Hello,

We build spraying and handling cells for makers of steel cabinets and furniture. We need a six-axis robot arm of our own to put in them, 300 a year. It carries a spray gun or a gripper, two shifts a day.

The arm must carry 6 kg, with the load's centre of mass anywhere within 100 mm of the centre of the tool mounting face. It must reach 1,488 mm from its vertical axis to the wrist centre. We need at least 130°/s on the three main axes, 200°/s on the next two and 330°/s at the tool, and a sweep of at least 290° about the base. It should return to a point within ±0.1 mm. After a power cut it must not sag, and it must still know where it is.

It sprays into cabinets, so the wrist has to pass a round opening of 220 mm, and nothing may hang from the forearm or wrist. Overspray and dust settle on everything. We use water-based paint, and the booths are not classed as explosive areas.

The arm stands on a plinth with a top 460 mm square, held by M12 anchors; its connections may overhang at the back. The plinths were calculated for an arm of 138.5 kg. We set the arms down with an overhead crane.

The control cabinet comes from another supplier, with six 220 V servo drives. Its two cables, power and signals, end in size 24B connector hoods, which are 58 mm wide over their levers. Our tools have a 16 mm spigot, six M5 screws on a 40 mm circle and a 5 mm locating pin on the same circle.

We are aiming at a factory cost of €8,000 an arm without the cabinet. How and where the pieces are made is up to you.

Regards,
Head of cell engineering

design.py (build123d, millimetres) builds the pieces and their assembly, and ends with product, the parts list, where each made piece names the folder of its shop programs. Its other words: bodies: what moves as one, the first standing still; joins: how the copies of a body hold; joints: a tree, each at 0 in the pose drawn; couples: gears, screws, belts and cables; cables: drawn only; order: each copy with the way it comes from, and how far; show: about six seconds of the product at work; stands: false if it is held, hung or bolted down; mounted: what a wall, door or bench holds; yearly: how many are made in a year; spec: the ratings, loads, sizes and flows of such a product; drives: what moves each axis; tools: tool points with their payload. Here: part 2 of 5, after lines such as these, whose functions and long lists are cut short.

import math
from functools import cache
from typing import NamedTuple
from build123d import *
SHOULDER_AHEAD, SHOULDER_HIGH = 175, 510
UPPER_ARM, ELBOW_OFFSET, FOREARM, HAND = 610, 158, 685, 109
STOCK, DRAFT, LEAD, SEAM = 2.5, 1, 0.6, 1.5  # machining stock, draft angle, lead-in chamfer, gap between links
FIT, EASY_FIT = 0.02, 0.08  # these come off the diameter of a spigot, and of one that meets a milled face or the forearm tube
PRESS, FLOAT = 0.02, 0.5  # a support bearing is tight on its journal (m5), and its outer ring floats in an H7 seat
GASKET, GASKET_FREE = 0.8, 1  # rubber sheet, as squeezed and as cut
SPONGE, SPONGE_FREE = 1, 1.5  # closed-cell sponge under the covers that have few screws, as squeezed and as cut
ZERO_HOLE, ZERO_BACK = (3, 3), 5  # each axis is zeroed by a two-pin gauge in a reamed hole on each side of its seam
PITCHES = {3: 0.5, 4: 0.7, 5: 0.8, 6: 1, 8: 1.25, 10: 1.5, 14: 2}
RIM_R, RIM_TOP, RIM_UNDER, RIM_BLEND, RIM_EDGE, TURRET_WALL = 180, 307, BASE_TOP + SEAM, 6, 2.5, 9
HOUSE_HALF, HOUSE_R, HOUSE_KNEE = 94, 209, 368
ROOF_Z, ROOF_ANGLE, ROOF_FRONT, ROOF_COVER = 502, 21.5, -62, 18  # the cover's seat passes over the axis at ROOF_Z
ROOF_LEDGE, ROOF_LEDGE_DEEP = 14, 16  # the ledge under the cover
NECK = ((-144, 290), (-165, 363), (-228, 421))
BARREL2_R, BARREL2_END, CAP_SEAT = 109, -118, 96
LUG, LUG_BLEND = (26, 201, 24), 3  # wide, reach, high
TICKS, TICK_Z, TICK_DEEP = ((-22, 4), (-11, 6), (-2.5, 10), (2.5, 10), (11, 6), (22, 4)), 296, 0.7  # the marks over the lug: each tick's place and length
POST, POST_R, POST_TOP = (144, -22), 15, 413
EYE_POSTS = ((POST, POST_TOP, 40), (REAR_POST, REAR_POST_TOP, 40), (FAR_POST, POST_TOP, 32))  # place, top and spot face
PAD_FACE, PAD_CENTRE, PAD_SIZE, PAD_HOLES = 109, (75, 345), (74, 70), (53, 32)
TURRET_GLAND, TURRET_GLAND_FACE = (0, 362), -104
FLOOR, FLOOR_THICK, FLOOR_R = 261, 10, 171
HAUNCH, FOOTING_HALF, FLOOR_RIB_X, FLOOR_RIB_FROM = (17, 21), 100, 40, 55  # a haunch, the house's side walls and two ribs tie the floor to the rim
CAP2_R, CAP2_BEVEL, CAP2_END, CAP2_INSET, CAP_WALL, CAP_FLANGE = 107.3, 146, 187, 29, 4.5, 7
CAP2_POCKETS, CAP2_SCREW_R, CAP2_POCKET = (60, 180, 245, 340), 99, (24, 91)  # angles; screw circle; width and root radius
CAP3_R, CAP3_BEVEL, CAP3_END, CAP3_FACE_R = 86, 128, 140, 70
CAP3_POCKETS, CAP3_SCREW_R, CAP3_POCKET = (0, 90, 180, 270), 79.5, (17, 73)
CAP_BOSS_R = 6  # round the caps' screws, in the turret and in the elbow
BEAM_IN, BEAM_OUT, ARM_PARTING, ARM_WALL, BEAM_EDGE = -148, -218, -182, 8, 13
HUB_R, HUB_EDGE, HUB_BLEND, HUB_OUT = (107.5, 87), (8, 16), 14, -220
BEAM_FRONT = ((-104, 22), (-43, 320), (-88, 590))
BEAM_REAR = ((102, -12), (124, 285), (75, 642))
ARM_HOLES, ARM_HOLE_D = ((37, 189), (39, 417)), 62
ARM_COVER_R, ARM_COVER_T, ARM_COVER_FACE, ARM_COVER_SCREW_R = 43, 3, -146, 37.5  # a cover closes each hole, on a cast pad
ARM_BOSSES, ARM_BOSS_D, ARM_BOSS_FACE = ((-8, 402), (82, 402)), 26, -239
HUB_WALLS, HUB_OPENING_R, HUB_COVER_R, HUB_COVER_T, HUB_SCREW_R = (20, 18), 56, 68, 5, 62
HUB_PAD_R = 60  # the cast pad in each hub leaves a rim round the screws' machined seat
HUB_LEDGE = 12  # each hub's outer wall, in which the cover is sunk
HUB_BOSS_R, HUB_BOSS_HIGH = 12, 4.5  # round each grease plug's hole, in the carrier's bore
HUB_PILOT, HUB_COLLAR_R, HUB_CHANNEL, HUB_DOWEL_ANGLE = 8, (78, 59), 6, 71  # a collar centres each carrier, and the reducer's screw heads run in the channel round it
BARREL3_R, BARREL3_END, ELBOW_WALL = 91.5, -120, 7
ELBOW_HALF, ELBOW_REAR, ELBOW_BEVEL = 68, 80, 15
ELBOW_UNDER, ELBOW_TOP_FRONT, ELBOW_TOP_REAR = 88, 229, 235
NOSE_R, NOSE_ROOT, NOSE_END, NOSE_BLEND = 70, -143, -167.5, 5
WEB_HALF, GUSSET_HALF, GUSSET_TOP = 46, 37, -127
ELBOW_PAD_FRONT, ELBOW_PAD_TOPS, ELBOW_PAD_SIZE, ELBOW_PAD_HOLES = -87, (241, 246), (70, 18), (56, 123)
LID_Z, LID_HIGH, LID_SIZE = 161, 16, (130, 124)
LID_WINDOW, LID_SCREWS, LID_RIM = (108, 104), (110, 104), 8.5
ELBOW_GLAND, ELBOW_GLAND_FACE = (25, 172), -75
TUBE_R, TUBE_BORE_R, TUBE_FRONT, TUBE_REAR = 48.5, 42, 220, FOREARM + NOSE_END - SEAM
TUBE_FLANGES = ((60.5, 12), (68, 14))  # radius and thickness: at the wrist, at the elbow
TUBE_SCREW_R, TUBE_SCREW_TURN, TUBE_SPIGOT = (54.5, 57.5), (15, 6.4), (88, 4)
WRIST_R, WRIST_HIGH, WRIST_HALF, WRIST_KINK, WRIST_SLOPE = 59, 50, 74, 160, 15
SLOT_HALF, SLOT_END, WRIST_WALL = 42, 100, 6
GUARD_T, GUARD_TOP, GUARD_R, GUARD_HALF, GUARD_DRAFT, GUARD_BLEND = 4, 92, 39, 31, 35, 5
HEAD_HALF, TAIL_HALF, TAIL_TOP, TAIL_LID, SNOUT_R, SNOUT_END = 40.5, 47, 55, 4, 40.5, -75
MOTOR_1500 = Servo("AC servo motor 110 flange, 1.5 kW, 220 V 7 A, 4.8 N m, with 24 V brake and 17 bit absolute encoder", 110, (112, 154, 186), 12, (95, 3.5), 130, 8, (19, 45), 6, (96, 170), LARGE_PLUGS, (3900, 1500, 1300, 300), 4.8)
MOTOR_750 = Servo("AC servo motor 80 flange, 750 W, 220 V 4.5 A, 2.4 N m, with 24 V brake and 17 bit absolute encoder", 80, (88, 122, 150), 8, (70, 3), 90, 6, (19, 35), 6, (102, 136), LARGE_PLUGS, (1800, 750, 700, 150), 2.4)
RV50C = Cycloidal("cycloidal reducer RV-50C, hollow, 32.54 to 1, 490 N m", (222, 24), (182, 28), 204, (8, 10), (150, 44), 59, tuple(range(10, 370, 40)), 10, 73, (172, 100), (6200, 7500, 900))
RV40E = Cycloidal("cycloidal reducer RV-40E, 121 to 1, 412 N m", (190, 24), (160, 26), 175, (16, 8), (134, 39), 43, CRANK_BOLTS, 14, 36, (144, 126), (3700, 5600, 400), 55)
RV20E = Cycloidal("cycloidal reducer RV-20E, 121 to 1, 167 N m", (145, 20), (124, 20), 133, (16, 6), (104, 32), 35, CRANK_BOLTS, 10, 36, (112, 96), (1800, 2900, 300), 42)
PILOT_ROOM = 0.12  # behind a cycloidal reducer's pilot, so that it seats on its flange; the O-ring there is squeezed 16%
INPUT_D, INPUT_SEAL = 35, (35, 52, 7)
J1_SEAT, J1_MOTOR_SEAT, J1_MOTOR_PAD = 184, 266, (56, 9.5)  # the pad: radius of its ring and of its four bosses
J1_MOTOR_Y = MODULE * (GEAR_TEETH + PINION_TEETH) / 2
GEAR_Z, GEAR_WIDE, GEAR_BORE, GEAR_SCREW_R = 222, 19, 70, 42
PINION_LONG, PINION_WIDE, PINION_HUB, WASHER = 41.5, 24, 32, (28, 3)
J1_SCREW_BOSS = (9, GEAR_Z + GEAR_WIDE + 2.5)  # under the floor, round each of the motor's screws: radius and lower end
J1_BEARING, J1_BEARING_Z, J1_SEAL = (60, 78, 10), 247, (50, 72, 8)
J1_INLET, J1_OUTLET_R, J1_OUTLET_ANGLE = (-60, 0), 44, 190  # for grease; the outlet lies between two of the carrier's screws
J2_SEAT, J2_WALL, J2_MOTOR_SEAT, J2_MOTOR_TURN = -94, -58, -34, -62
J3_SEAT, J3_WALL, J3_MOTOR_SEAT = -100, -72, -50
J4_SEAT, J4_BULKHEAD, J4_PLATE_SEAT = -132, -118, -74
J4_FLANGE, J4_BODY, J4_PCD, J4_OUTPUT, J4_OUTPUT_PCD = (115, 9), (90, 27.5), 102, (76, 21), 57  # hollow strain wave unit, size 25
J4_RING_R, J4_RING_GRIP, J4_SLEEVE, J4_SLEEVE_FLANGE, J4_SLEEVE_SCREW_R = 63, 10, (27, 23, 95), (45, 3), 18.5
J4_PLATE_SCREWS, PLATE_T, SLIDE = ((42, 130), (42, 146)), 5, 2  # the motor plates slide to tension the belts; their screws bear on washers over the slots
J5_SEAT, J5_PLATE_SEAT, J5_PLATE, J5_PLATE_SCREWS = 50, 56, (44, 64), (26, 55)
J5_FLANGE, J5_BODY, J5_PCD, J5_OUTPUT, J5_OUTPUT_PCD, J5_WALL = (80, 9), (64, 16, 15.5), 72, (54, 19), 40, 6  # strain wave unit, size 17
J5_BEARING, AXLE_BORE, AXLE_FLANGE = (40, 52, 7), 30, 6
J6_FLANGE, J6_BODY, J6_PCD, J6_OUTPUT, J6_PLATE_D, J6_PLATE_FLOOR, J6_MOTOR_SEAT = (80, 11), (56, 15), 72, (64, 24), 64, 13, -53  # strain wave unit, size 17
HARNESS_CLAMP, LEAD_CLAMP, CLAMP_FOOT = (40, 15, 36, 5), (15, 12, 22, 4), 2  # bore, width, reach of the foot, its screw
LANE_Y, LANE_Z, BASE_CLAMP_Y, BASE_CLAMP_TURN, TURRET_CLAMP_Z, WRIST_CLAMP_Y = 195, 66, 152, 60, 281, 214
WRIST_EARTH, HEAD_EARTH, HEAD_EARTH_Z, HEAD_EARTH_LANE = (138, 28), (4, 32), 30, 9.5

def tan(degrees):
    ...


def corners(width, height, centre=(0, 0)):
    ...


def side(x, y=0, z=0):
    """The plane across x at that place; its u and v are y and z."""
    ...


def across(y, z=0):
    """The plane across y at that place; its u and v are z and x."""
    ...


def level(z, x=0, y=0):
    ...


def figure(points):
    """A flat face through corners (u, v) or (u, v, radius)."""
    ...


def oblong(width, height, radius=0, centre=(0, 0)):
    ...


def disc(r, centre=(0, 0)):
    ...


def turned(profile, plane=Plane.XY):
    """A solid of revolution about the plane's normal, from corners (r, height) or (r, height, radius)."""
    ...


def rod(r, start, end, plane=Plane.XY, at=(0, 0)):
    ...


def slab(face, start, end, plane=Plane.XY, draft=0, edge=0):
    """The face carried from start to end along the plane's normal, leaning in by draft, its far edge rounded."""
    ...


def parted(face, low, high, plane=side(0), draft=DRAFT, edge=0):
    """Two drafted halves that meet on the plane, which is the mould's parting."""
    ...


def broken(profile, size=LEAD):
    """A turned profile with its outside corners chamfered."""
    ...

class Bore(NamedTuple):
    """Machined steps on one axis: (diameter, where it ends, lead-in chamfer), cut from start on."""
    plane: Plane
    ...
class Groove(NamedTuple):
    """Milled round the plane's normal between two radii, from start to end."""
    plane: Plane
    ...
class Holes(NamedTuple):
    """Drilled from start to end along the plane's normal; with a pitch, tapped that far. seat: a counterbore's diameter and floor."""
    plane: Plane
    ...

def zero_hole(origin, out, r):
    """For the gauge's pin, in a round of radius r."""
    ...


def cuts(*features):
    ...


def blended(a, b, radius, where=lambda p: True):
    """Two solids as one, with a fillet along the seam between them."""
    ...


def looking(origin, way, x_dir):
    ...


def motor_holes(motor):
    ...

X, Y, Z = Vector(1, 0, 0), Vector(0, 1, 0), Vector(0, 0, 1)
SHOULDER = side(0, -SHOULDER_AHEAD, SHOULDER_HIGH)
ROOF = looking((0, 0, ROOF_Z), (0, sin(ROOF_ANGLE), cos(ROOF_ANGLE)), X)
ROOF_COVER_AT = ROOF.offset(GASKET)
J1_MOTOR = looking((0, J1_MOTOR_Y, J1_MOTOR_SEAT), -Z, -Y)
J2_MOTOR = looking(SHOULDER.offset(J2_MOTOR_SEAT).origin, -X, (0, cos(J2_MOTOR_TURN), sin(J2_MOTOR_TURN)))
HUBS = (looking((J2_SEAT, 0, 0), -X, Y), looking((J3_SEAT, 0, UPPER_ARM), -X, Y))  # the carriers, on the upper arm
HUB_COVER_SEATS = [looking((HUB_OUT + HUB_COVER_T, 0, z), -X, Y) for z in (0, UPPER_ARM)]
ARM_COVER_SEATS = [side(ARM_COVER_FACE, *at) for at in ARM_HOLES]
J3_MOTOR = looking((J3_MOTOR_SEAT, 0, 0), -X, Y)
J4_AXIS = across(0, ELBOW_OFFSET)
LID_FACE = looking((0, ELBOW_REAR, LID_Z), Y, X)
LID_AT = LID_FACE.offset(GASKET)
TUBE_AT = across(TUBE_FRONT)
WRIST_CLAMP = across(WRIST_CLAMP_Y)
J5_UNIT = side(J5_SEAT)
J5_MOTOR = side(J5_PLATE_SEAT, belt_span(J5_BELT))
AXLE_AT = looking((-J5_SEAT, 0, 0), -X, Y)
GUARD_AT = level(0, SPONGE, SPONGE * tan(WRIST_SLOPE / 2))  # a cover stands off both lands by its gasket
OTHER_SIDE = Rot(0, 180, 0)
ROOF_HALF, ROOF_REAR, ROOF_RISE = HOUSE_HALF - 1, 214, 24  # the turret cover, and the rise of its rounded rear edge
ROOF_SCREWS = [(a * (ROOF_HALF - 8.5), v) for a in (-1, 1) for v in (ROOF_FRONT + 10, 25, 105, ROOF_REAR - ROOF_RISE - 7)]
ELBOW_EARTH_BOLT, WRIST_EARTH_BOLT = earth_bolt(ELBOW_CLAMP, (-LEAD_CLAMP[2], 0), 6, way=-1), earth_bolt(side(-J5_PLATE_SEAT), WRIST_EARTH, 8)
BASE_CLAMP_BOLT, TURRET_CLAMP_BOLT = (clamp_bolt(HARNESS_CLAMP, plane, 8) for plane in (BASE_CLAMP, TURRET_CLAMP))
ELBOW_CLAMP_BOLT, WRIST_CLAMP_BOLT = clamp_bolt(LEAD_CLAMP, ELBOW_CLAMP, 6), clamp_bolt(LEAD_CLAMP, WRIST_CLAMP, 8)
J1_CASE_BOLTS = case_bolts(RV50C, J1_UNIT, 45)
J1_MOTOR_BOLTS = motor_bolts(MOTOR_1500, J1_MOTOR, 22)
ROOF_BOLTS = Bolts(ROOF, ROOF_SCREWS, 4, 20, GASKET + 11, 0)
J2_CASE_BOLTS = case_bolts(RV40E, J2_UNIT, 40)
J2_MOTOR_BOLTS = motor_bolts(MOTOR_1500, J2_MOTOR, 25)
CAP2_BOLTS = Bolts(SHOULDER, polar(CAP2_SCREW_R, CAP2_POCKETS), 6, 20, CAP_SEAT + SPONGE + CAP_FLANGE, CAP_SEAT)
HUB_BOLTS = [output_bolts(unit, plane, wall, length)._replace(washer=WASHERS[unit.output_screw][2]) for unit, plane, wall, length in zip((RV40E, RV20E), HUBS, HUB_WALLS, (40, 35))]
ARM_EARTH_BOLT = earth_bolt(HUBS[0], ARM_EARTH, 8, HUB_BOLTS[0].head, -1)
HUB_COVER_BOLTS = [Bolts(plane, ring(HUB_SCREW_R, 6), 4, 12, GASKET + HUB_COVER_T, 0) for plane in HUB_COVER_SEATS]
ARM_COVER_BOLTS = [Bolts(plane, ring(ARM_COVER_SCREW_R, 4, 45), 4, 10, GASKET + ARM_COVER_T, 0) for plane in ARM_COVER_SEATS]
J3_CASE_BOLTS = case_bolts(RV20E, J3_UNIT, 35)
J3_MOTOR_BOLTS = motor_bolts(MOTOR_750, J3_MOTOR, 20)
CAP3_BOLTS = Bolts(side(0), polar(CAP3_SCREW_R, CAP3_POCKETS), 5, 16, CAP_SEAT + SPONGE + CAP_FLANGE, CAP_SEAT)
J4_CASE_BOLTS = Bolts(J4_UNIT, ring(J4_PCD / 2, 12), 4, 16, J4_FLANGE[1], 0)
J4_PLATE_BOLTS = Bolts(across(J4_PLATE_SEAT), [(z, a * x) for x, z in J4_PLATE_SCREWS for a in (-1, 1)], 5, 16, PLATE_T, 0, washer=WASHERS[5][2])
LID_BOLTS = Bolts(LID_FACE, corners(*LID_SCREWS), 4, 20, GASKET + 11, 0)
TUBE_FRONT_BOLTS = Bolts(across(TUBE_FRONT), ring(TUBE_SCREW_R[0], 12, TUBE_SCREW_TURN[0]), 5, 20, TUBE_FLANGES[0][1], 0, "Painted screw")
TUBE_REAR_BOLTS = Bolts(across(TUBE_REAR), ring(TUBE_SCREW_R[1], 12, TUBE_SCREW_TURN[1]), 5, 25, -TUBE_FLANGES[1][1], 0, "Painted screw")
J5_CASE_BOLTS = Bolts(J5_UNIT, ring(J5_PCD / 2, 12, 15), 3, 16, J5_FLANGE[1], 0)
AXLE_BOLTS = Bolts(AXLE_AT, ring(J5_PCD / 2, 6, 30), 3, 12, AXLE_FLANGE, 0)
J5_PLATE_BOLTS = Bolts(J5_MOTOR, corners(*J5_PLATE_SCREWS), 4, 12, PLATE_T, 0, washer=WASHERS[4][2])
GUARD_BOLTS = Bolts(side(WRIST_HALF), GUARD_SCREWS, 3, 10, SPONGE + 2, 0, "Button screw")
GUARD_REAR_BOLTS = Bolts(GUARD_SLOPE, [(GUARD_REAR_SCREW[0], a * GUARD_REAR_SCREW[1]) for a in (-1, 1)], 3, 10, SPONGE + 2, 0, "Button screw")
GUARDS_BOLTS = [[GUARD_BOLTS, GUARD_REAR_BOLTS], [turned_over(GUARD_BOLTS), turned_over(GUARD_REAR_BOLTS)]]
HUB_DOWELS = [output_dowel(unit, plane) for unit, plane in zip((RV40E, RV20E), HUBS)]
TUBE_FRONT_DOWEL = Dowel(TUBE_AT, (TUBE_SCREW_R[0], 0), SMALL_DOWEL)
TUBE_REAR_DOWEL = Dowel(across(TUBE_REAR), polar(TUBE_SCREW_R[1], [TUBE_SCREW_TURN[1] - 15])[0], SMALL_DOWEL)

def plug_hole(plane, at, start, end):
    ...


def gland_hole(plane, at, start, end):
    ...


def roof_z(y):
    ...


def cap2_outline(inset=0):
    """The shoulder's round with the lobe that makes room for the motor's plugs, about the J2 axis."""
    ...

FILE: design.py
def house_profile(inset, roof):
    """The turret's neck and motor house from the side."""
    (y0, z0), (y1, z1), (y2, z2) = NECK
    rear = HOUSE_R + 10
    with BuildSketch() as profile:
        with BuildLine():
            ThreePointArc((y0 + inset, z0), (y1 + inset, z1 + inset / 2), (y2 + inset, z2 + inset))
            Polyline((y2 + inset, z2 + inset), (-SHOULDER_AHEAD, SHOULDER_HIGH), (-90, roof_z(-90) + roof), (rear, roof_z(rear) + roof), (rear, z0), (y0 + inset, z0))
        make_face()
    return profile.face()


def house_round(inset=0):
    """What rounds the back of the motor house, about the J1 axis."""
    r, foot = HOUSE_R - inset, RIM_R - 3 - inset
    return turned([(0, 280), (foot, 280), (foot, RIM_TOP + 2), (r, HOUSE_KNEE - 24, 70), (r, 700), (0, 700)]).fuse(slab(oblong(400, 300, 0, (0, -150)), 330, 700))


def roof_outline(inset=0):
    """The turret cover, square to its seat."""
    half, rear = ROOF_HALF - inset, ROOF_REAR - inset
    with BuildSketch() as outline:
        with BuildLine():
            Polyline((-half, rear - ROOF_RISE + inset / 4), (-half, ROOF_FRONT + inset), (half, ROOF_FRONT + inset), (half, rear - ROOF_RISE + inset / 4))
            ThreePointArc((half, rear - ROOF_RISE + inset / 4), (0, rear), (-half, rear - ROOF_RISE + inset / 4))
        make_face()
        fillet(outline.vertices(), 9)
    return outline.face()


def eye_post(at, top):
    """A rib from the motor house that ends in a round post."""
    x, y = at
    root, tip = math.copysign(HOUSE_HALF - 8, x), x + math.copysign(POST_R, x)
    return slab(figure([(root, y - POST_R - 2), (tip, y - POST_R, POST_R - 1), (tip, y + POST_R, POST_R - 1), (root, y + POST_R + 2)]), RIM_TOP - 8, top + STOCK)


@cache
def turret_skin():
    taper = lambda x: BARREL2_R - abs(x) * tan(DRAFT)
    end, face, seat, under = BARREL2_END - STOCK, CAP_SEAT + STOCK, J1_SEAT - STOCK, FLOOR - FLOOR_THICK
    with BuildPart() as house:
        add(parted(house_profile(0, STOCK + 2), -HOUSE_HALF, HOUSE_HALF))
        fillet(house.edges().filter_by(lambda e: abs(abs(e.center().X) - HOUSE_HALF) < 0.1 and e.center().Y < -130 and 300 < e.center().Z < 420), 12)
    body = blended(house.solid(), turned([(0, end), (taper(end), end), (BARREL2_R, 0), (taper(face), face), (0, face)], SHOULDER), 4, lambda p: p.Y < -170 or p.X < -90)
    for at, top, _ in EYE_POSTS:
        body = blended(body, eye_post(at, top), 9, lambda p: p.Z > RIM_TOP - 7)
    pad = oblong(PAD_SIZE[0], PAD_SIZE[1] + 26, 7, (PAD_CENTRE[0], PAD_CENTRE[1] - 13))  # it runs down into the rim
    body = blended(body, slab(pad, HOUSE_HALF - 6, PAD_FACE, side(0), draft=3, edge=2), 4, lambda p: p.Z > RIM_TOP - 7)
    deck = parted(oblong(500, 2 * (RIM_TOP - 200), 0, (0, 200)), -200, 200)
    with BuildPart() as drum:
        add(rod(RIM_R, RIM_UNDER - STOCK, RIM_TOP + 5))
        add(deck, mode=Mode.INTERSECT)
        fillet(drum.edges().filter_by(GeomType.ELLIPSE), RIM_EDGE)
    with BuildPart() as rim:
        add(blended(body, deck, RIM_BLEND, lambda p: p.Y < HOUSE_R))
        add(house_round() + drum.part, mode=Mode.INTERSECT)
    lug = parted(oblong(26, LUG[2], 3, (13 - LUG[1], RIM_UNDER + 1 + LUG[2] / 2)), -LUG[0] / 2, LUG[0] / 2, draft=3, edge=2)  # meets the stop's buffers
    with BuildPart() as skin:
        add(blended(rim.solid(), lug, LUG_BLEND))
        add(slab(cap2_outline(0.4), 60, face, SHOULDER) & slab(oblong(400, 200, 0, (0, -110)), 50, 120, SHOULDER))
        add(slab(disc(27, TURRET_GLAND), 6 - HOUSE_HALF, TURRET_GLAND_FACE - STOCK, side(0), draft=5))
        # the gear pot, which hangs in the base
        add(turned([(0, seat), (RV50C.flange[0] / 2 + 2, seat), (RV50C.flange[0] / 2 + 2, seat + 34), (99, seat + 46, 6), (99, under, 6), (FLOOR_R, under), (FLOOR_R, FLOOR), (0, FLOOR)]))
        add(rod(40, seat + 16, under + 1, at=(0, J1_MOTOR_Y)))
        add([rod(*J1_SCREW_BOSS, under + 1, at=(u, v + J1_MOTOR_Y)) for u, v in motor_holes(MOTOR_1500)[:2]])
    return skin.solid()


def j1_motor_pad(low, high, over=0):
    ring_r, boss_r = J1_MOTOR_PAD
    return rod(ring_r + over, low, high, at=(0, J1_MOTOR_Y)).fuse(*[rod(boss_r + over, low, high, at=(u, v + J1_MOTOR_Y)) for u, v in motor_holes(MOTOR_1500)])


WASHER_FLOOR = GEAR_Z - 6  # milled with the motor's seat, under the pinion's end washer
J2_CORED, J3_CORED = (unit.output[0] / 2 - STOCK for unit in (RV40E, RV20E))  # the reducers' seats are cut from a wall that is thick up to the risers


def rim_room():
    """Between the floor and the rim's top. The house's side walls stand on the floor over the gear pot, and two ribs run to the neck."""
    r, top, wall_x, flange = FLOOR_R - 1.5, RIM_TOP - 11, HOUSE_HALF - TURRET_WALL / 2, MOTOR_1500.square + 6
    with BuildPart() as room:
        add(turned([(0, FLOOR), (r - HAUNCH[0], FLOOR, 12), (r, FLOOR + HAUNCH[1], 8), (r, top, 5), (0, top)]))
        add(slab(oblong(flange, flange, 17, (0, J1_MOTOR_Y)), top, J1_MOTOR_SEAT - 1.5, edge=3))  # for the motor's flange
        for way in (-1, 1):
            add(slab(oblong(TURRET_WALL, 2 * FOOTING_HALF, 4, (way * wall_x, 0)), FLOOR - 1, top + 1), mode=Mode.SUBTRACT)
            add(slab(figure([(-FLOOR_RIB_FROM, FLOOR - 1), (-RIM_R, FLOOR - 1), (-RIM_R, top + 1), (-FLOOR_RIB_FROM - 45, top + 1)]), -4, 4, side(way * FLOOR_RIB_X)), mode=Mode.SUBTRACT)
    return room.solid()


@cache
def turret_room():
    """The motor house, the hollow rim, the shoulder barrel and the gear pot."""
    half, barrel, wall_face = HOUSE_HALF - TURRET_WALL, BARREL2_R - TURRET_WALL - 1, J2_MOTOR_SEAT + STOCK
    ceiling, pilot = FLOOR - FLOOR_THICK, RV40E.pilot[0] / 2
    cored_r, cored_top = J1_SEAL[1] / 2 - STOCK, J1_BEARING_Z + J1_BEARING[2] + J1_SEAL[2] - 1.5  # the seats of the gear bearing and its seal
    with BuildPart() as room:
        add(slab(house_profile(TURRET_WALL, -ROOF_LEDGE_DEEP), -half, half, side(0)))
        add(house_round(TURRET_WALL), mode=Mode.INTERSECT)
        add(rod(BARREL2_R - 1, -130, 15, SHOULDER), mode=Mode.SUBTRACT)
        add(rim_room())
        add(j1_motor_pad(FLOOR - 1, J1_MOTOR_SEAT + STOCK), mode=Mode.SUBTRACT)
        add([rod(44, FLOOR - 1, FLOOR + 11), rod(12, FLOOR - 1, J1_MOTOR_SEAT + STOCK, at=J1_INLET)], mode=Mode.SUBTRACT)
        add(slab(roof_outline(ROOF_LEDGE), -30, 15, ROOF))
        add(turned([(0, -135), (J2_CORED, -135), (J2_CORED, J2_WALL - STOCK, 2), (17, J2_WALL - STOCK), (17, wall_face), (pilot - 6.5, wall_face),
                    (pilot, wall_face - 18, 6), (barrel, wall_face - 18, 6), (barrel, CAP_SEAT + 15), (0, CAP_SEAT + 15)], SHOULDER))
        add(slab(cap2_outline(TURRET_WALL), 72, CAP_SEAT + 15, SHOULDER) & slab(oblong(400, 200, 0, (0, -110)), 50, 120, SHOULDER))
        add([rod(CAP_BOSS_R, CAP_SEAT - 22, CAP_SEAT + STOCK, SHOULDER, at) for at in CAP2_BOLTS.spots], mode=Mode.SUBTRACT)
        add(turned([(0, J1_SEAT - 15), (RV50C.pilot[0] / 2 - STOCK, J1_SEAT - 15), (RV50C.pilot[0] / 2 - STOCK, J1_SEAT + RV50C.pilot[1] - STOCK), (82, J1_SEAT + RV50C.pilot[1] - STOCK), (82, GEAR_Z - 6),
                    (90, GEAR_Z - 6), (90, ceiling, 5), (52, ceiling), (46, J1_BEARING_Z - 1.5), (cored_r, J1_BEARING_Z - 1.5), (cored_r, cored_top), (25, cored_top), (25, FLOOR + 15), (0, FLOOR + 15)]))
        add([rod(31, WASHER_FLOOR + 1.5, ceiling - 0.5, at=(0, J1_MOTOR_Y)), rod(12, GEAR_Z - 16, GEAR_Z, at=(0, J1_MOTOR_Y + 2)), rod(27, GEAR_Z, J1_MOTOR_SEAT + 10, at=(0, J1_MOTOR_Y))])
        add([rod(*J1_SCREW_BOSS, ceiling + 1, at=(u, v + J1_MOTOR_Y)) for u, v in motor_holes(MOTOR_1500)[2:]], mode=Mode.SUBTRACT)  # keep the motor's screws out of the grease
        add(rod(7.5, FLOOR, TURRET_CLAMP_Z, at=TURRET_CLAMP_BOLT.spots[0]), mode=Mode.SUBTRACT)
    return room.solid()


def reducer_bore(unit, axis, end, seat, wall):
    """From the arm's side: the barrel's end, the reducer's seat, and the lip seal in the motor wall."""
    return Bore(axis, end - 5, ((unit.flange[0] + 44, end, 0), (unit.flange[0] + 3, seat, LEAD), (unit.pilot[0], seat + unit.pilot[1] + PILOT_ROOM, LEAD),
                                (unit.rings[0] - 6, wall, 0), (INPUT_SEAL[1], wall + INPUT_SEAL[2] + 0.5, LEAD), (INPUT_D + 5, wall + 22, 0)))


def motor_bore(motor, plane, pad):
    return Bore(plane, -4, ((pad, 0, 0), (motor.pilot[0], motor.pilot[1] + 1, LEAD)))


J1_BORE = Bore(Plane.XY, J1_SEAT - 5, ((RV50C.flange[0] + 10, J1_SEAT, 0), (RV50C.pilot[0], J1_SEAT + RV50C.pilot[1] + PILOT_ROOM, LEAD), (RV50C.rings[0] - 3, GEAR_Z - 5, 0)))
J1_BEARING_BORE = Bore(Plane.XY, J1_BEARING_Z - 4, ((104, J1_BEARING_Z + 1, 0), (J1_BEARING[1], J1_BEARING_Z + J1_BEARING[2] + FLOAT, LEAD), (J1_SEAL[1], J1_BEARING_Z + J1_BEARING[2] + J1_SEAL[2] + 1, LEAD), (56, FLOOR + 12, 0)))
J1_MOTOR_BORE = Bore(J1_MOTOR, 0, ((MOTOR_1500.pilot[0], MOTOR_1500.pilot[1] + 1, LEAD),))
WASHER_POCKET = Bore(level(0, 0, J1_MOTOR_Y), GEAR_Z, ((WASHER[0] + 4, WASHER_FLOOR, 0),))
J2_BORE = reducer_bore(RV40E, SHOULDER, BARREL2_END, J2_SEAT, J2_WALL)
J2_MOTOR_BORE = motor_bore(MOTOR_1500, J2_MOTOR, RV40E.pilot[0] - 10)
J1_PLUG_HOLE = Holes(Plane.XY, [J1_INLET], J1_MOTOR_SEAT + STOCK, FLOOR - FLOOR_THICK, 10, 1, seat=(25, J1_MOTOR_SEAT))
J2_PLUG_HOLE = plug_hole(J2_MOTOR, (0, 63), 0, J2_MOTOR_SEAT - J2_WALL)
EYE_HOLES = [Holes(Plane.XY, [at], top, top - 20, 10, PITCHES[10], through=False) for at, top, _ in EYE_POSTS]
TURRET_ZEROS = [zero_hole((0, 0, RIM_UNDER + ZERO_BACK), -X, RIM_R), zero_hole(SHOULDER.offset(BARREL2_END + ZERO_BACK).origin, Y, BARREL2_R - 2)]
TURRET_PAD_HOLES = Holes(side(0), corners(*PAD_HOLES, PAD_CENTRE), PAD_FACE, PAD_FACE - 12, 6, PITCHES[6], through=False)
TURRET_GLAND_HOLE = gland_hole(side(0), TURRET_GLAND, TURRET_GLAND_FACE, TURRET_WALL - HOUSE_HALF)
ROOF_SEAT = oblong(220, 320, 0, (0, ROOF_FRONT - 4 + 160))


TICK_LINES = [[Vector(x, TICK_DEEP - math.sqrt(RIM_R ** 2 - x ** 2), TICK_Z + way * long / 2) for way in (-1, 1)] for x, long in TICKS]


def tick(start, end):
    """An engraved line of 90 degrees, with its root from start to end."""
    ends = [turned([(0, 0), (2, -2), (0, -2)], looking(at, Y, X)) for at in (start, end)]
    return slab(figure([(0, 0), (-2, -2), (2, -2)]), 0, end.Z - start.Z, Plane(start)).fuse(*ends)


def make_turret():
    with BuildPart() as turret:
        add(turret_skin())
        add(turret_room(), mode=Mode.SUBTRACT)
        add(turned([(FLOOR_R + 1, RIM_UNDER - 5), (RIM_R + 5, RIM_UNDER - 5), (RIM_R + 5, RIM_UNDER), (FLOOR_R + 1, RIM_UNDER)]), mode=Mode.SUBTRACT)
        add(slab(ROOF_SEAT, 0, 12, ROOF), mode=Mode.SUBTRACT)
        add(slab(oblong(236, 290, 0, (0, -27)), CAP_SEAT, CAP_SEAT + 5, SHOULDER), mode=Mode.SUBTRACT)
        add(j1_motor_pad(J1_MOTOR_SEAT, J1_MOTOR_SEAT + 4, 0.5), mode=Mode.SUBTRACT)
        add(rod(28, TURRET_GLAND_FACE - 5, TURRET_GLAND_FACE, side(0), TURRET_GLAND), mode=Mode.SUBTRACT)
        add([rod(face / 2, top, top + 5, at=at) for at, top, face in EYE_POSTS], mode=Mode.SUBTRACT)
        add([tick(*line) for line in TICK_LINES], mode=Mode.SUBTRACT)
        add(cuts(J1_BORE, J1_BEARING_BORE, J1_MOTOR_BORE, WASHER_POCKET, J2_BORE), mode=Mode.SUBTRACT)
        add(cuts(J2_MOTOR_BORE), mode=Mode.SUBTRACT)
        add(cuts(J1_CASE_BOLTS.tapped(), J1_MOTOR_BOLTS.tapped(), J2_CASE_BOLTS.tapped(), J2_MOTOR_BOLTS.tapped(), CAP2_BOLTS.tapped(), ROOF_BOLTS.tapped(),
                 J1_PLUG_HOLE, J2_PLUG_HOLE, *EYE_HOLES, TURRET_PAD_HOLES, TURRET_GLAND_HOLE, TURRET_CLAMP_BOLT.tapped(), *TURRET_ZEROS), mode=Mode.SUBTRACT)
    return turret.part


# ================================================================ caps and lids
def pocket(width, root, angle, floor, wall=0):
    """A screw pocket in a cap's rim, open to the outside and to the cap's end; with wall, the boss round it."""
    half, root = width / 2 + 1 + wall, root - 1 - wall
    notch = figure([(root, -half, half * 0.8), (root + 45, -half), (root + 45, half), (root, half, half * 0.8)])
    return Rot(0, 0, angle) * slab(notch, floor + 75 + 10 * bool(wall), floor - 30 * bool(wall), draft=DRAFT)


def cap2_body(inset, start):
    lean = (CAP2_BEVEL - CAP_SEAT) * tan(DRAFT)
    rows = ((start, inset), (CAP2_BEVEL - CAP_SEAT - inset / 3, lean + inset), (CAP2_END - CAP_SEAT - inset, lean + CAP2_INSET + inset / 2))
    body = Solid.make_loft([Pos(0, 0, z) * cap2_outline(step).outer_wire() for z, step in rows], ruled=True)
    return body.fillet(8, body.edges().filter_by(Plane.XY).group_by(Axis.Z)[1]).fillet(3, body.faces().sort_by(Axis.Z)[-1].edges())


@cache
def shoulder_cap_skin():
    with BuildPart() as skin:
        add(cap2_body(0, -STOCK))
        add([pocket(*CAP2_POCKET, a, CAP_FLANGE + 1) for a in CAP2_POCKETS], mode=Mode.SUBTRACT)
    return skin.solid()


@cache
def shoulder_cap_room():
    with BuildPart() as room:
        add(cap2_body(CAP_WALL, -STOCK - 3))
        add([pocket(*CAP2_POCKET, a, CAP_FLANGE, CAP_WALL) for a in CAP2_POCKETS], mode=Mode.SUBTRACT)
    return room.solid()


CAP2_HOLES = CAP2_BOLTS.within(SHOULDER.offset(CAP_SEAT + SPONGE)).clear(CAP2_BOLTS.head + 1)
CAP3_HOLES = CAP3_BOLTS.within(side(CAP_SEAT + SPONGE)).clear(CAP3_BOLTS.head + 1)
ROOF_COVER_HOLES = ROOF_BOLTS.within(ROOF_COVER_AT).clear(GASKET + ROOF_COVER)
LID_HOLES = LID_BOLTS.within(LID_AT).clear(GASKET + LID_HIGH)


def finished_cover(skin, room, holes):
    """A cast cover, faced on z = 0 and drilled."""
    with BuildPart() as cover:
        add(skin)
        add(room, mode=Mode.SUBTRACT)
        split(bisect_by=Plane.XY, keep=Keep.TOP)
        add(cuts(holes), mode=Mode.SUBTRACT)
    return cover.part


def make_shoulder_cap():
    return finished_cover(shoulder_cap_skin(), shoulder_cap_room(), CAP2_HOLES)


@cache
def elbow_cap_skin():
    bevel, end = CAP3_BEVEL - CAP_SEAT, CAP3_END - CAP_SEAT
    with BuildPart() as skin:
        add(turned([(0, -STOCK), (CAP3_R, -STOCK), (CAP3_R - 0.7, bevel, 4), (CAP3_FACE_R, end, 3), (0, end)]))
        add([pocket(*CAP3_POCKET, a, CAP_FLANGE + 1) for a in CAP3_POCKETS], mode=Mode.SUBTRACT)
    return skin.solid()


@cache
def elbow_cap_room():
    r, bevel, end = CAP3_R - CAP_WALL, CAP3_BEVEL - CAP_SEAT - 2, CAP3_END - CAP_SEAT - CAP_WALL
    with BuildPart() as room:
        add(turned([(0, -STOCK - 3), (r, -STOCK - 3), (r - 0.7, bevel, 4), (CAP3_FACE_R - 1.5, end, 4), (0, end)]))
        add([pocket(*CAP3_POCKET, a, CAP_FLANGE, CAP_WALL) for a in CAP3_POCKETS], mode=Mode.SUBTRACT)
    return room.solid()


def make_elbow_cap():
    return finished_cover(elbow_cap_skin(), elbow_cap_room(), CAP3_HOLES)


@cache
def turret_cover_skin():
    return slab(roof_outline(), -STOCK, ROOF_COVER, draft=3, edge=3)


@cache
def turret_cover_room():
    with BuildPart() as room:
        add(slab(roof_outline(6), -STOCK - 1, ROOF_COVER - CAP_WALL, draft=3, edge=3))
        add([slab(disc(7.5, at), ROOF_COVER, -STOCK - 2, draft=2) for at in ROOF_SCREWS], mode=Mode.SUBTRACT)
    return room.solid()


def make_turret_cover():
    return finished_cover(turret_cover_skin(), turret_cover_room(), ROOF_COVER_HOLES)


@cache
def elbow_lid_skin():
    return slab(oblong(*LID_SIZE, 14), -STOCK, LID_HIGH, draft=3, edge=4)


@cache
def elbow_lid_room():
    with BuildPart() as room:
        add(slab(oblong(LID_SIZE[0] - 12, LID_SIZE[1] - 12, 9), -STOCK - 1, LID_HIGH - CAP_WALL, draft=3, edge=3))
        add([slab(disc(8, at), LID_HIGH, -STOCK - 2, draft=2) for at in LID_BOLTS.spots], mode=Mode.SUBTRACT)
    return room.solid()


def make_elbow_lid():
    return finished_cover(elbow_lid_skin(), elbow_lid_room(), LID_HOLES)


# ================================================================ upper arm
def beam_profile(inset=0):
    front, rear = [(y + inset, z) for y, z in BEAM_FRONT], [(y - inset, z) for y, z in BEAM_REAR]
    with BuildSketch() as profile:
        with BuildLine():
            Line(front[0], rear[0])
            ThreePointArc(*rear)
            Line(rear[2], front[2])
            ThreePointArc(*front[::-1])
        make_face()
        fillet(profile.vertices(), 22)
    return profile.face()


HUB_ENDS = (BARREL2_END - SEAM, BARREL3_END - SEAM)


@cache
def upper_arm_skin():
    with BuildPart() as skin:
        inner, outer = (slab(beam_profile(), ARM_PARTING, face, side(0), 1.5, BEAM_EDGE) for face in (BEAM_IN, BEAM_OUT))
        for r, edge, z, end in zip(HUB_R, HUB_EDGE, (0, UPPER_ARM), HUB_ENDS):
            inner = blended(inner, turned([(0, ARM_PARTING), (r, ARM_PARTING), (r - 1.2, end + STOCK), (0, end + STOCK)], side(0, 0, z)), HUB_BLEND, lambda p: p.X > ARM_PARTING + 1)
            outer += turned([(0, HUB_OUT), (r - 1.5, HUB_OUT, edge), (r, ARM_PARTING), (0, ARM_PARTING)], side(0, 0, z))
        add([inner, outer])
        add([slab(disc(ARM_BOSS_D / 2, at), BEAM_OUT + 6, ARM_BOSS_FACE - STOCK, side(0), draft=2) for at in ARM_BOSSES])
        add([slab(disc(ARM_COVER_R + 1.5, at), BEAM_IN - 2, ARM_COVER_FACE + STOCK, side(0), draft=2) for at in ARM_HOLES])
        for unit, plane, end, collar in zip((RV40E, RV20E), HUBS, HUB_ENDS, HUB_COLLAR_R):  # dishes for the reducers' noses, each with its collar
            lip, bore = unit.output[1] - HUB_PILOT - STOCK, unit.output[0] / 2 - STOCK
            add(slab(disc(unit.flange[0] / 2), plane.origin.X - end - STOCK - 1, lip + HUB_CHANNEL, plane, draft=5), mode=Mode.SUBTRACT)
            add(turned([(bore, lip), (collar + 2, lip), (collar + 3, lip + HUB_CHANNEL + 1), (bore - 1, lip + HUB_CHANNEL + 1)], plane))
    return skin.solid()


@cache
def upper_arm_room():
    """The hollow beam and hubs, open through the two holes and under the hub covers."""
    with BuildPart() as room:
        add(slab(beam_profile(ARM_WALL), BEAM_OUT + ARM_WALL, BEAM_IN - ARM_WALL, side(0)))
        fillet(room.faces().filter_by(Axis.X).edges(), 6)
        add([rod(HUB_COVER_R + 2, HUB_OUT, HUB_OUT + HUB_LEDGE - 0.5, side(0, 0, z)) for z in (0, UPPER_ARM)], mode=Mode.SUBTRACT)
        for r, z, bolts in zip(HUB_R, (0, UPPER_ARM), HUB_BOLTS):
            floor, ledge = bolts.plane.origin.X - bolts.head, HUB_OUT + HUB_LEDGE
            add(turned([(0, HUB_OUT - 10), (HUB_OPENING_R, HUB_OUT - 10), (HUB_OPENING_R, ledge), (r - ARM_WALL - 1, ledge, 5), (r - ARM_WALL - 1, floor + 3, 5),
                        (HUB_PAD_R + 5, floor + 3), (HUB_PAD_R, floor - STOCK), (0, floor - STOCK)], side(0, 0, z)))
        add([rod(ARM_HOLE_D / 2, BEAM_IN - 15, BEAM_IN + 10, side(0), at) for at in ARM_HOLES])
    return room.solid()


HUB_BORES = [Bore(plane, plane.origin.X - end - 5, ((2 * r + 6, plane.origin.X - end, 0), (unit.flange[0] + 5, unit.output[1] - HUB_PILOT, LEAD), (unit.output[0], unit.output[1], LEAD)))
             for unit, plane, end, r in zip((RV40E, RV20E), HUBS, HUB_ENDS, HUB_R)]
HUB_CHANNELS = [Groove(plane, collar, (unit.flange[0] + 5) / 2, unit.output[1] - HUB_PILOT, unit.output[1] - HUB_PILOT + HUB_CHANNEL) for unit, plane, collar in zip((RV40E, RV20E), HUBS, HUB_COLLAR_R)]

HUB_COVER_BORES = [Bore(plane, HUB_COVER_T + 1, ((2 * HUB_COVER_R + 0.6, 0, 0),)) for plane in HUB_COVER_SEATS]
ARM_COVER_BORES = [Bore(plane, 5, ((2 * ARM_COVER_R + 8, 0, 0),)) for plane in ARM_COVER_SEATS]
HUB_ZEROS = [zero_hole((end - ZERO_BACK, 0, z), Y, r - 1) for end, z, r in zip(HUB_ENDS, (0, UPPER_ARM), HUB_R)]
HUB_FLOORS = [Bore(bolts.plane, bolts.head + 5, ((2 * HUB_OPENING_R - 1, bolts.head, 0),)) for bolts in HUB_BOLTS]
HUB_PLUG_HOLES = [plug_hole(bolts.plane, (0, 0), bolts.head, bolts.face - HUB_BOSS_HIGH) for bolts in HUB_BOLTS]
ARM_BOSS_HOLES = Holes(side(0), ARM_BOSSES, ARM_BOSS_FACE, ARM_BOSS_FACE + 14, 6, PITCHES[6], through=False)  # for the paint hose's clamp


def make_upper_arm():
    with BuildPart() as arm:
        add(upper_arm_skin())
        add(upper_arm_room(), mode=Mode.SUBTRACT)
        add([rod(ARM_BOSS_D, ARM_BOSS_FACE - 5, ARM_BOSS_FACE, side(0), at) for at in ARM_BOSSES], mode=Mode.SUBTRACT)
        add(cuts(*HUB_BORES, *HUB_COVER_BORES, *HUB_FLOORS, *ARM_COVER_BORES), mode=Mode.SUBTRACT)
        add([rod(HUB_BOSS_R, bolts.face - HUB_BOSS_HIGH, bolts.face + 1, bolts.plane) for bolts in HUB_BOLTS])
        add(cuts(*HUB_CHANNELS, *[dowel.slot() for dowel in HUB_DOWELS], *HUB_ZEROS), mode=Mode.SUBTRACT)
        add(cuts(*[bolts.clear() for bolts in HUB_BOLTS], *[bolts.tapped(HUB_COVER_T - HUB_LEDGE) for bolts in HUB_COVER_BOLTS], *HUB_PLUG_HOLES, ARM_BOSS_HOLES,
                 *[bolts.tapped(BEAM_IN - ARM_WALL - ARM_COVER_FACE) for bolts in ARM_COVER_BOLTS], ARM_EARTH_BOLT.tapped()), mode=Mode.SUBTRACT)
    return arm.part


# ================================================================ elbow housing
ELBOW_PADS = [(ELBOW_PAD_FRONT + k * ELBOW_PAD_HOLES[1], top) for k, top in enumerate(ELBOW_PAD_TOPS)]


def elbow_section(top, inset=0):
    """The elbow box across the J4 axis, as (z, x): bevelled, with its ridge on the parting."""
    half, bevel, low, top = ELBOW_HALF - inset, ELBOW_BEVEL - inset * 0.6, ELBOW_UNDER + inset, top - inset
    flank = [(low + 1.2, half - bevel, 6), (low + 1.2 + bevel, half, 4), (top - 1.2 - bevel, half, 4), (top - 1.2, half - bevel, 6)]
    return figure([(low, 0), *flank, (top, 0), *[(z, -x, r) for z, x, r in flank[::-1]]])


def elbow_box(front, rear, inset=0):
    """The box, drawn in to the round nose at its front."""
    box = Solid.make_loft([across(y) * elbow_section(top, inset).outer_wire() for y, top in ((front, ELBOW_TOP_FRONT), (rear, ELBOW_TOP_REAR))], ruled=True)
    r = NOSE_R - 2 - 1.2 * inset
    return box & turned([(0, NOSE_ROOT - 1), (r - 0.7, NOSE_ROOT - 1), (r + 42, NOSE_ROOT + 62), (r + 42, rear + 1), (0, rear + 1)], J4_AXIS)


@cache
def elbow_skin():
    taper = lambda x: BARREL3_R - abs(x) * tan(DRAFT)
    end, face, rear, nose, half = BARREL3_END - STOCK, CAP_SEAT + STOCK, ELBOW_REAR + STOCK + 1.5, NOSE_END - STOCK - 1.5, ELBOW_PAD_SIZE[1] / 2
    with BuildPart() as skin:
        add(elbow_box(NOSE_ROOT, rear))
        fillet(skin.faces().filter_by(GeomType.CONE).edges().filter_by(lambda e: (e @ 0.5).Y > NOSE_ROOT + 0.05), NOSE_BLEND)
        add(rod(NOSE_R, nose, NOSE_ROOT + 8, J4_AXIS))
        add(parted(oblong(rear - nose, 400, 0, ((rear + nose) / 2, 150)), -80, 80), mode=Mode.INTERSECT)  # draft on the ends
        add(blended(turned([(0, end), (taper(end), end), (BARREL3_R, 0), (taper(76), 76, 30), (CAP3_R, face), (0, face)], side(0)),
                    parted(figure([(-80, 30), (86, 20), (ELBOW_REAR - 1, ELBOW_UNDER + 8), (-108, ELBOW_UNDER + 8)]), -WEB_HALF, WEB_HALF, edge=3), 4))
        add(parted(figure([(-80, 0), (-93, 0), (GUSSET_TOP, ELBOW_UNDER + 12), (-80, ELBOW_UNDER + 12)]), -GUSSET_HALF, GUSSET_HALF, edge=2))
        for y, top in ELBOW_PADS:
            flank = [(half + 8, top - 20), (half + 8, top - 14), (half, top - 10, 6), (half, top + STOCK + 0.6)]
            add(parted(figure([(y + u, *rest) for u, *rest in flank] + [(y - u, *rest) for u, *rest in flank[::-1]]), -ELBOW_PAD_SIZE[0] / 2, ELBOW_PAD_SIZE[0] / 2))
        add(parted(oblong(50, 14, 3, (ELBOW_PAD_FRONT - 25, ELBOW_TOP_FRONT - 3)), -22, 22, draft=2, edge=2))  # rib from the front pad to the nose
        add(slab(disc(27, ELBOW_GLAND), 4 - ELBOW_HALF, ELBOW_GLAND_FACE - STOCK, side(0), draft=5))
    return skin.solid()


@cache
def elbow_room():
    """The box, the web under it, the barrel and both reducer seats."""
    barrel, wall_face, pilot, web = BARREL3_R - ELBOW_WALL - 1.5, J3_MOTOR_SEAT + STOCK, RV20E.pilot[0] / 2, WEB_HALF - 8
    (x, low), (_, high) = J4_PLATE_SCREWS
    with BuildPart() as room:
        add(elbow_box(J4_BULKHEAD, ELBOW_REAR - LID_RIM, ELBOW_WALL))
        add(slab(figure([(-70, 35), (76, 25), (ELBOW_REAR - LID_RIM - 1, ELBOW_UNDER + 14), (-99, ELBOW_UNDER + 14)]), -web, web, side(0)))
        add(slab(figure([(-72, -10), (-80, -10), (GUSSET_TOP + 12, ELBOW_UNDER + 12), (-72, ELBOW_UNDER + 12)]), 8 - GUSSET_HALF, GUSSET_HALF - 8, side(0)))
        for a in (-1, 1):  # ledges for the J4 motor plate
            add(slab(oblong(36, 32, 4, ((low + high) / 2, a * (x + 7))), J4_PLATE_SEAT - 19, J4_PLATE_SEAT - 3, across(0)), mode=Mode.SUBTRACT)
        add([rod(7, J4_PLATE_SEAT - 4, J4_PLATE_SEAT + STOCK, across(0), at) for at in J4_PLATE_BOLTS.spots], mode=Mode.SUBTRACT)
        add([slab(oblong(ELBOW_PAD_SIZE[0], 16, 4, (0, y)), top - 22, top) for y, top in ELBOW_PADS], mode=Mode.SUBTRACT)
        add(slab(oblong(*LID_WINDOW, 14), -20, 15, LID_FACE))
        add(turned([(0, NOSE_END - 15), (J4_RING_R + 1 - STOCK, NOSE_END - 15), (J4_RING_R + 1 - STOCK, J4_SEAT - STOCK), (J4_BODY[0] / 2 - STOCK, J4_SEAT - STOCK), (J4_BODY[0] / 2 - STOCK, J4_BULKHEAD + 2), (0, J4_BULKHEAD + 2)], J4_AXIS))
        add(turned([(0, -135), (J3_CORED, -135), (J3_CORED, J3_WALL - STOCK, 2), (17, J3_WALL - STOCK), (17, wall_face), (pilot - 5, wall_face),
                    (pilot, wall_face - 14, 4), (barrel, wall_face - 14, 6), (barrel, CAP_SEAT - 26, 6), (barrel - 3, CAP_SEAT - 6, 3), (CAP3_POCKET[1], CAP_SEAT - 5),
                    (CAP3_POCKET[1], CAP_SEAT + 15), (0, CAP_SEAT + 15)], side(0)))
        add([rod(CAP_BOSS_R, CAP_SEAT - 16, CAP_SEAT, side(0), at) for at in CAP3_BOLTS.spots], mode=Mode.SUBTRACT)
    return room.solid()


J3_BORE = reducer_bore(RV20E, side(0), BARREL3_END, J3_SEAT, J3_WALL)
J3_MOTOR_BORE = motor_bore(MOTOR_750, J3_MOTOR, RV20E.pilot[0] - 4)
J4_SEAT_BORE = Bore(J4_AXIS, NOSE_END - 6, ((2 * NOSE_R + 6, NOSE_END, 0), (2 * J4_RING_R + 2, J4_SEAT, LEAD), (J4_BODY[0], J4_BULKHEAD + 1, LEAD)))
J3_PLUG_HOLE = plug_hole(J3_MOTOR, (0, 48), 0, J3_MOTOR_SEAT - J3_WALL)
ELBOW_PAD_TAPS = [Holes(Plane.XY, [(a * ELBOW_PAD_HOLES[0] / 2, y) for a in (-1, 1)], top, top - 12, 6, PITCHES[6], through=False) for y, top in ELBOW_PADS]
ELBOW_GLAND_HOLE = gland_hole(side(0), ELBOW_GLAND, ELBOW_GLAND_FACE, ELBOW_WALL - ELBOW_HALF)
ELBOW_ZEROS = [zero_hole((BARREL3_END + ZERO_BACK, 0, 0), Y, BARREL3_R - 2), zero_hole((0, NOSE_END + ZERO_BACK, ELBOW_OFFSET), -X, NOSE_R)]


def make_elbow_housing():
    with BuildPart() as elbow:
        add(elbow_skin())
        add(elbow_room(), mode=Mode.SUBTRACT)
        add(rod(CAP3_R + 5, CAP_SEAT, CAP_SEAT + 5, side(0)), mode=Mode.SUBTRACT)
        add(slab(oblong(160, 2 * (LID_Z - ELBOW_UNDER + 2)), 0, 8, LID_FACE), mode=Mode.SUBTRACT)
        add(slab(oblong(34, 104, 0, (sum(z for _, z in J4_PLATE_SCREWS) / 2, 0)), 0, 4, across(J4_PLATE_SEAT)), mode=Mode.SUBTRACT)
        add([slab(oblong(90, 30, 0, (0, y)), top, top + 5) for y, top in ELBOW_PADS], mode=Mode.SUBTRACT)
        add(rod(28, ELBOW_GLAND_FACE - 5, ELBOW_GLAND_FACE, side(0), ELBOW_GLAND), mode=Mode.SUBTRACT)
        add(cuts(J3_BORE, J4_SEAT_BORE), mode=Mode.SUBTRACT)
        add(cuts(J3_MOTOR_BORE), mode=Mode.SUBTRACT)
        add(cuts(J3_CASE_BOLTS.tapped(), J3_MOTOR_BOLTS.tapped(), CAP3_BOLTS.tapped(), J4_CASE_BOLTS.tapped(), J4_PLATE_BOLTS.tapped(), LID_BOLTS.tapped(-LID_RIM),
                 J3_PLUG_HOLE, *ELBOW_PAD_TAPS, ELBOW_GLAND_HOLE, *ELBOW_ZEROS), mode=Mode.SUBTRACT)
    return elbow.part


# ================================================================ forearm and wrist
TUBE_LONG = TUBE_REAR - TUBE_FRONT
TUBE_HOLES = [TUBE_FRONT_BOLTS.within(TUBE_AT).clear(), TUBE_REAR_BOLTS.within(TUBE_AT).clear(), TUBE_FRONT_DOWEL.within(TUBE_AT).easy(), TUBE_REAR_DOWEL.within(TUBE_AT).tight(),
              zero_hole((0, 0, TUBE_LONG - ZERO_BACK), -Y, TUBE_FLANGES[1][0])]
(FRONT_R, FRONT_T), (REAR_R, REAR_T), TUBE_PILOT_R, TUBE_PILOT = *TUBE_FLANGES, TUBE_SPIGOT[0] / 2, TUBE_SPIGOT[1] + 1
TUBE_PROFILE = broken([(TUBE_BORE_R, TUBE_PILOT), (TUBE_PILOT_R, TUBE_PILOT), (TUBE_PILOT_R, 0), (FRONT_R, 0), (FRONT_R, FRONT_T), (TUBE_R, FRONT_T), (TUBE_R, TUBE_LONG - REAR_T), (REAR_R, TUBE_LONG - REAR_T),
                       (REAR_R, TUBE_LONG), (TUBE_PILOT_R, TUBE_LONG), (TUBE_PILOT_R, TUBE_LONG - TUBE_PILOT), (TUBE_BORE_R, TUBE_LONG - TUBE_PILOT)])


def make_forearm_tube():
    with BuildPart() as tube:
        with BuildSketch(Plane.XZ) as wall:
            add(figure(TUBE_PROFILE))
            fillet(wall.vertices().filter_by(lambda v: abs(v.X - TUBE_R) < 0.01), 1.2)
        revolve(axis=Axis.Z)
        add(cuts(*TUBE_HOLES), mode=Mode.SUBTRACT)
    return tube.part


def keyhole(r, half, end, hollow, corner=0):
    """A round about the J5 axis with a bar toward the elbow, as (y, z)."""
    with BuildSketch() as outline:
        Circle(r)
        Rectangle(end, 2 * half, align=(Align.MIN, Align.CENTER))
        fillet(outline.vertices().filter_by(lambda v: 0 < v.X < r and abs(v.Y) > 1), hollow)
        if corner:
            fillet(outline.vertices().group_by(Axis.X)[-1], corner)
    return outline.face()


def wrist_plan(over):
    """The fork from above, so much over its finished flanks: parallel, then narrowing to the forearm."""
    half, kink, rear = WRIST_HALF + over, WRIST_KINK + over * tan(WRIST_SLOPE / 2), TUBE_FRONT + 20
    narrow = half - (rear - kink) * tan(WRIST_SLOPE)
    return slab(figure([(half, -80), (half, kink), (narrow, rear), (-narrow, rear), (-half, kink), (-half, -80)]), -80, 80)


@cache
def wrist_body_skin():
    rear, round_r = TUBE_FRONT + STOCK, TUBE_FLANGES[0][0] + 0.5
    with BuildPart() as skin:
        add(parted(keyhole(WRIST_R + 1.3, WRIST_HIGH + 1.3, rear + 1, 24), -WRIST_HALF - 5, WRIST_HALF + 5))
        add(turned([(0, SLOT_END + 6), (WRIST_HIGH - 1, SLOT_END + 6), (round_r, TUBE_FRONT - 18, 80), (round_r, rear + 1.5), (0, rear + TUBE_SPIGOT[1] + 6)], across(0)))
        add(wrist_plan(STOCK), mode=Mode.INTERSECT)
    return skin.solid()


def wrist_slot():
    return slab(figure([(SLOT_HALF, -90), (SLOT_HALF, SLOT_END, 6), (-SLOT_HALF, SLOT_END, 6), (-SLOT_HALF, -90)]), -80, 80)


def tray_outline():
    return keyhole(J5_FLANGE[0] / 2 + 2.5, 35, WRIST_KINK - 2, 8, 6)


@cache
def wrist_body_room():
    """The slot for the head, the motor's room, and a tray under each cover."""
    inner, front, motor = J5_PLATE_SEAT - 8, SLOT_END + WRIST_WALL, J5_MOTOR.origin.Y
    with BuildPart() as tray:
        add(slab(tray_outline(), J5_SEAT + STOCK, WRIST_HALF + 12, side(0)))
        add(slab(oblong(70, 80, 0, (SLOT_END + 37, 0)), J5_SEAT, J5_PLATE_SEAT + STOCK, side(0)), mode=Mode.SUBTRACT)
        add(slab(oblong(52, 44, 3, (motor + 4, 0)), inner - 2, J5_PLATE_SEAT + 5, side(0)))  # the motor passes with its plugs on
        add(rod(J5_BODY[0] / 2 - STOCK, SLOT_HALF - 2, J5_SEAT + 5, side(0)))
    with BuildPart() as room:
        add(wrist_slot())
        add(slab(oblong(2 * (WRIST_HIGH - WRIST_WALL), 2 * inner, 8), front - 0.5, TUBE_FRONT - 17, across(0)))
        add(rod(TUBE_SPIGOT[0] / 2 - 6, front + 10, TUBE_FRONT + 25, across(0)))
        add(slab(figure([(x * way, y, 3) for way in (1, -1) for x, y in ((WRIST_HALF - 9, WRIST_KINK - 8), (WRIST_HALF - 19, TUBE_FRONT - 19))[::way]]), -33, 33))
        add([tray.part, OTHER_SIDE * tray.part])
        add(slab(oblong(WRIST_HIGH - LEAD_CLAMP[2] + 7, 14, 6, ((WRIST_HIGH + LEAD_CLAMP[2] - 7) / 2, 0)), -13, 0, WRIST_CLAMP), mode=Mode.SUBTRACT)  # lug for the leads' clamp
    return room.solid()


J5_BORES = [Bore(plane, 5, ((J5_FLANGE[0] + 2, 0, 0), (J5_BODY[0], SLOT_HALF - J5_SEAT - 1, LEAD))) for plane in (J5_UNIT, AXLE_AT)]
J5_PLATE_POCKET = (J5_PLATE[0] + 2 * SLIDE + 8, J5_PLATE[1] + 4, 5)
J5_PLATE_SEATS = (J5_MOTOR, Plane(OTHER_SIDE * J5_MOTOR.location))  # the far one carries the earth lug
WRIST_EARTH_HOLE = WRIST_EARTH_BOLT.tapped(8)
WRIST_ZERO = zero_hole((-SLOT_HALF - ZERO_BACK, 0, 0), -Z, WRIST_R + 0.5)  # J5 is set with the hand straight
GUARD_TAPS = [bolts.tapped() for guard in GUARDS_BOLTS for bolts in guard]


def make_wrist_body():
    r, high = (TUBE_SPIGOT[0] - EASY_FIT) / 2, TUBE_SPIGOT[1]
    with BuildPart() as body:
        add(wrist_body_skin())
        add(wrist_body_room(), mode=Mode.SUBTRACT)
        add(wrist_plan(0), mode=Mode.INTERSECT)
        add(turned([(r, 0), (100, 0), (100, 20), (0, 20), (0, high), (r - LEAD, high), (r, high - LEAD)], TUBE_AT), mode=Mode.SUBTRACT)
        add([slab(oblong(*J5_PLATE_POCKET), 0, 4, seat) for seat in J5_PLATE_SEATS], mode=Mode.SUBTRACT)
        add(cuts(*J5_BORES), mode=Mode.SUBTRACT)
        add(cuts(J5_CASE_BOLTS.tapped(SLOT_HALF - J5_SEAT), AXLE_BOLTS.tapped(SLOT_HALF - J5_SEAT), J5_PLATE_BOLTS.tapped(-8), TUBE_FRONT_BOLTS.tapped(), WRIST_CLAMP_BOLT.tapped(), *GUARD_TAPS), mode=Mode.SUBTRACT)
        add(cuts(WRIST_EARTH_HOLE, TUBE_FRONT_DOWEL.tight(), WRIST_ZERO), mode=Mode.SUBTRACT)
    return body.part


def guard_outline():
    """The foot of the cover's bulge, whose blend runs out at the kink."""
    return keyhole(GUARD_R + 0.3, GUARD_HALF + 0.3, WRIST_KINK - 2, 10, 14)


@cache
def wrist_cover_skin():
    face = WRIST_HALF + GUARD_T
    with BuildPart() as flat:
        add(slab(keyhole(WRIST_R + 0.5, WRIST_HIGH + 0.5, TUBE_FRONT - 2, 24), 45, face + 1, side(0), draft=DRAFT))
        add(wrist_plan(GUARD_T), mode=Mode.INTERSECT)
    with BuildPart() as skin:
        add(blended(flat.solid(), slab(guard_outline(), face - 0.4, GUARD_TOP, side(0), draft=GUARD_DRAFT, edge=3), GUARD_BLEND))
        add(wrist_plan(-1.5), mode=Mode.SUBTRACT)
    return skin.solid()


@cache
def wrist_cover_room():
    return slab(guard_outline(), WRIST_HALF - 3, GUARD_TOP - GUARD_T, side(0), draft=GUARD_DRAFT, edge=3)


GUARD_HOLES = [bolts.within(GUARD_AT).clear(SPONGE + GUARD_T) for bolts in (GUARD_BOLTS, GUARD_REAR_BOLTS)]


def make_wrist_cover():
    with BuildPart() as cover:
        add(wrist_cover_skin())
        add(wrist_cover_room(), mode=Mode.SUBTRACT)
        add(wrist_plan(0), mode=Mode.SUBTRACT)
        add(cuts(*GUARD_HOLES), mode=Mode.SUBTRACT)
    return cover.part


HEAD_FACE = J5_SEAT - J5_OUTPUT[1]
HEAD_INSIDE = (12.5 - HEAD_HALF, HEAD_FACE - J5_WALL - STOCK)


@cache
def wrist_head_skin():
    half, top = HEAD_HALF + STOCK, TAIL_TOP + STOCK + 1
    with BuildPart() as skin:
        add(turned([(0, -half), (WRIST_R, -half), (WRIST_R + 0.8, 0), (WRIST_R, half), (0, half)], side(0)))
        add(parted(oblong(2 * TAIL_HALF + 1, top, 0, (0, top / 2)), -half, half))
        add(parted(oblong(200, 200, 0, (0, top - 100)), -half, half), mode=Mode.INTERSECT)
        add(turned([(0, 0), (SNOUT_R - 0.2, 0), (SNOUT_R - 0.2, SNOUT_END - STOCK), (0, SNOUT_END - STOCK - 6)]))
    return skin.solid()


def tail_window():
    low, high = HEAD_INSIDE
    return oblong(high - low - 1, 2 * TAIL_HALF - 16, 4, ((low + high) / 2, 0))


@cache
def wrist_head_room():
    """Round the J6 motor, open at the tail, the snout and the bearing's side."""
    low, high = HEAD_INSIDE
    with BuildPart() as room:
        add(rod(WRIST_R - 8, low, high, side(0)))
        add(slab(tail_window(), 0, TAIL_TOP + 15))
        add(slab(oblong(12, 40, 5.9, (HEAD_EARTH[0], HEAD_EARTH[1] + 14)), HEAD_EARTH_Z - 14, HEAD_EARTH_Z + STOCK), mode=Mode.SUBTRACT)  # lug for the earth wire
        add(rod(J6_PLATE_D / 2 - STOCK, SNOUT_END - 20, J6_MOTOR_SEAT + 10))
        add(rod(J5_BEARING[1] / 2 - 2 - STOCK, -HEAD_HALF - 12, low + 2, side(0)))
    return room.solid()


HEAD_OUTPUT_BORE = Bore(side(0), HEAD_HALF + 5, ((180, HEAD_HALF, 0), (J5_BODY[0] + 2, HEAD_FACE + 2.5, LEAD), (J5_OUTPUT[0], HEAD_FACE, LEAD)))
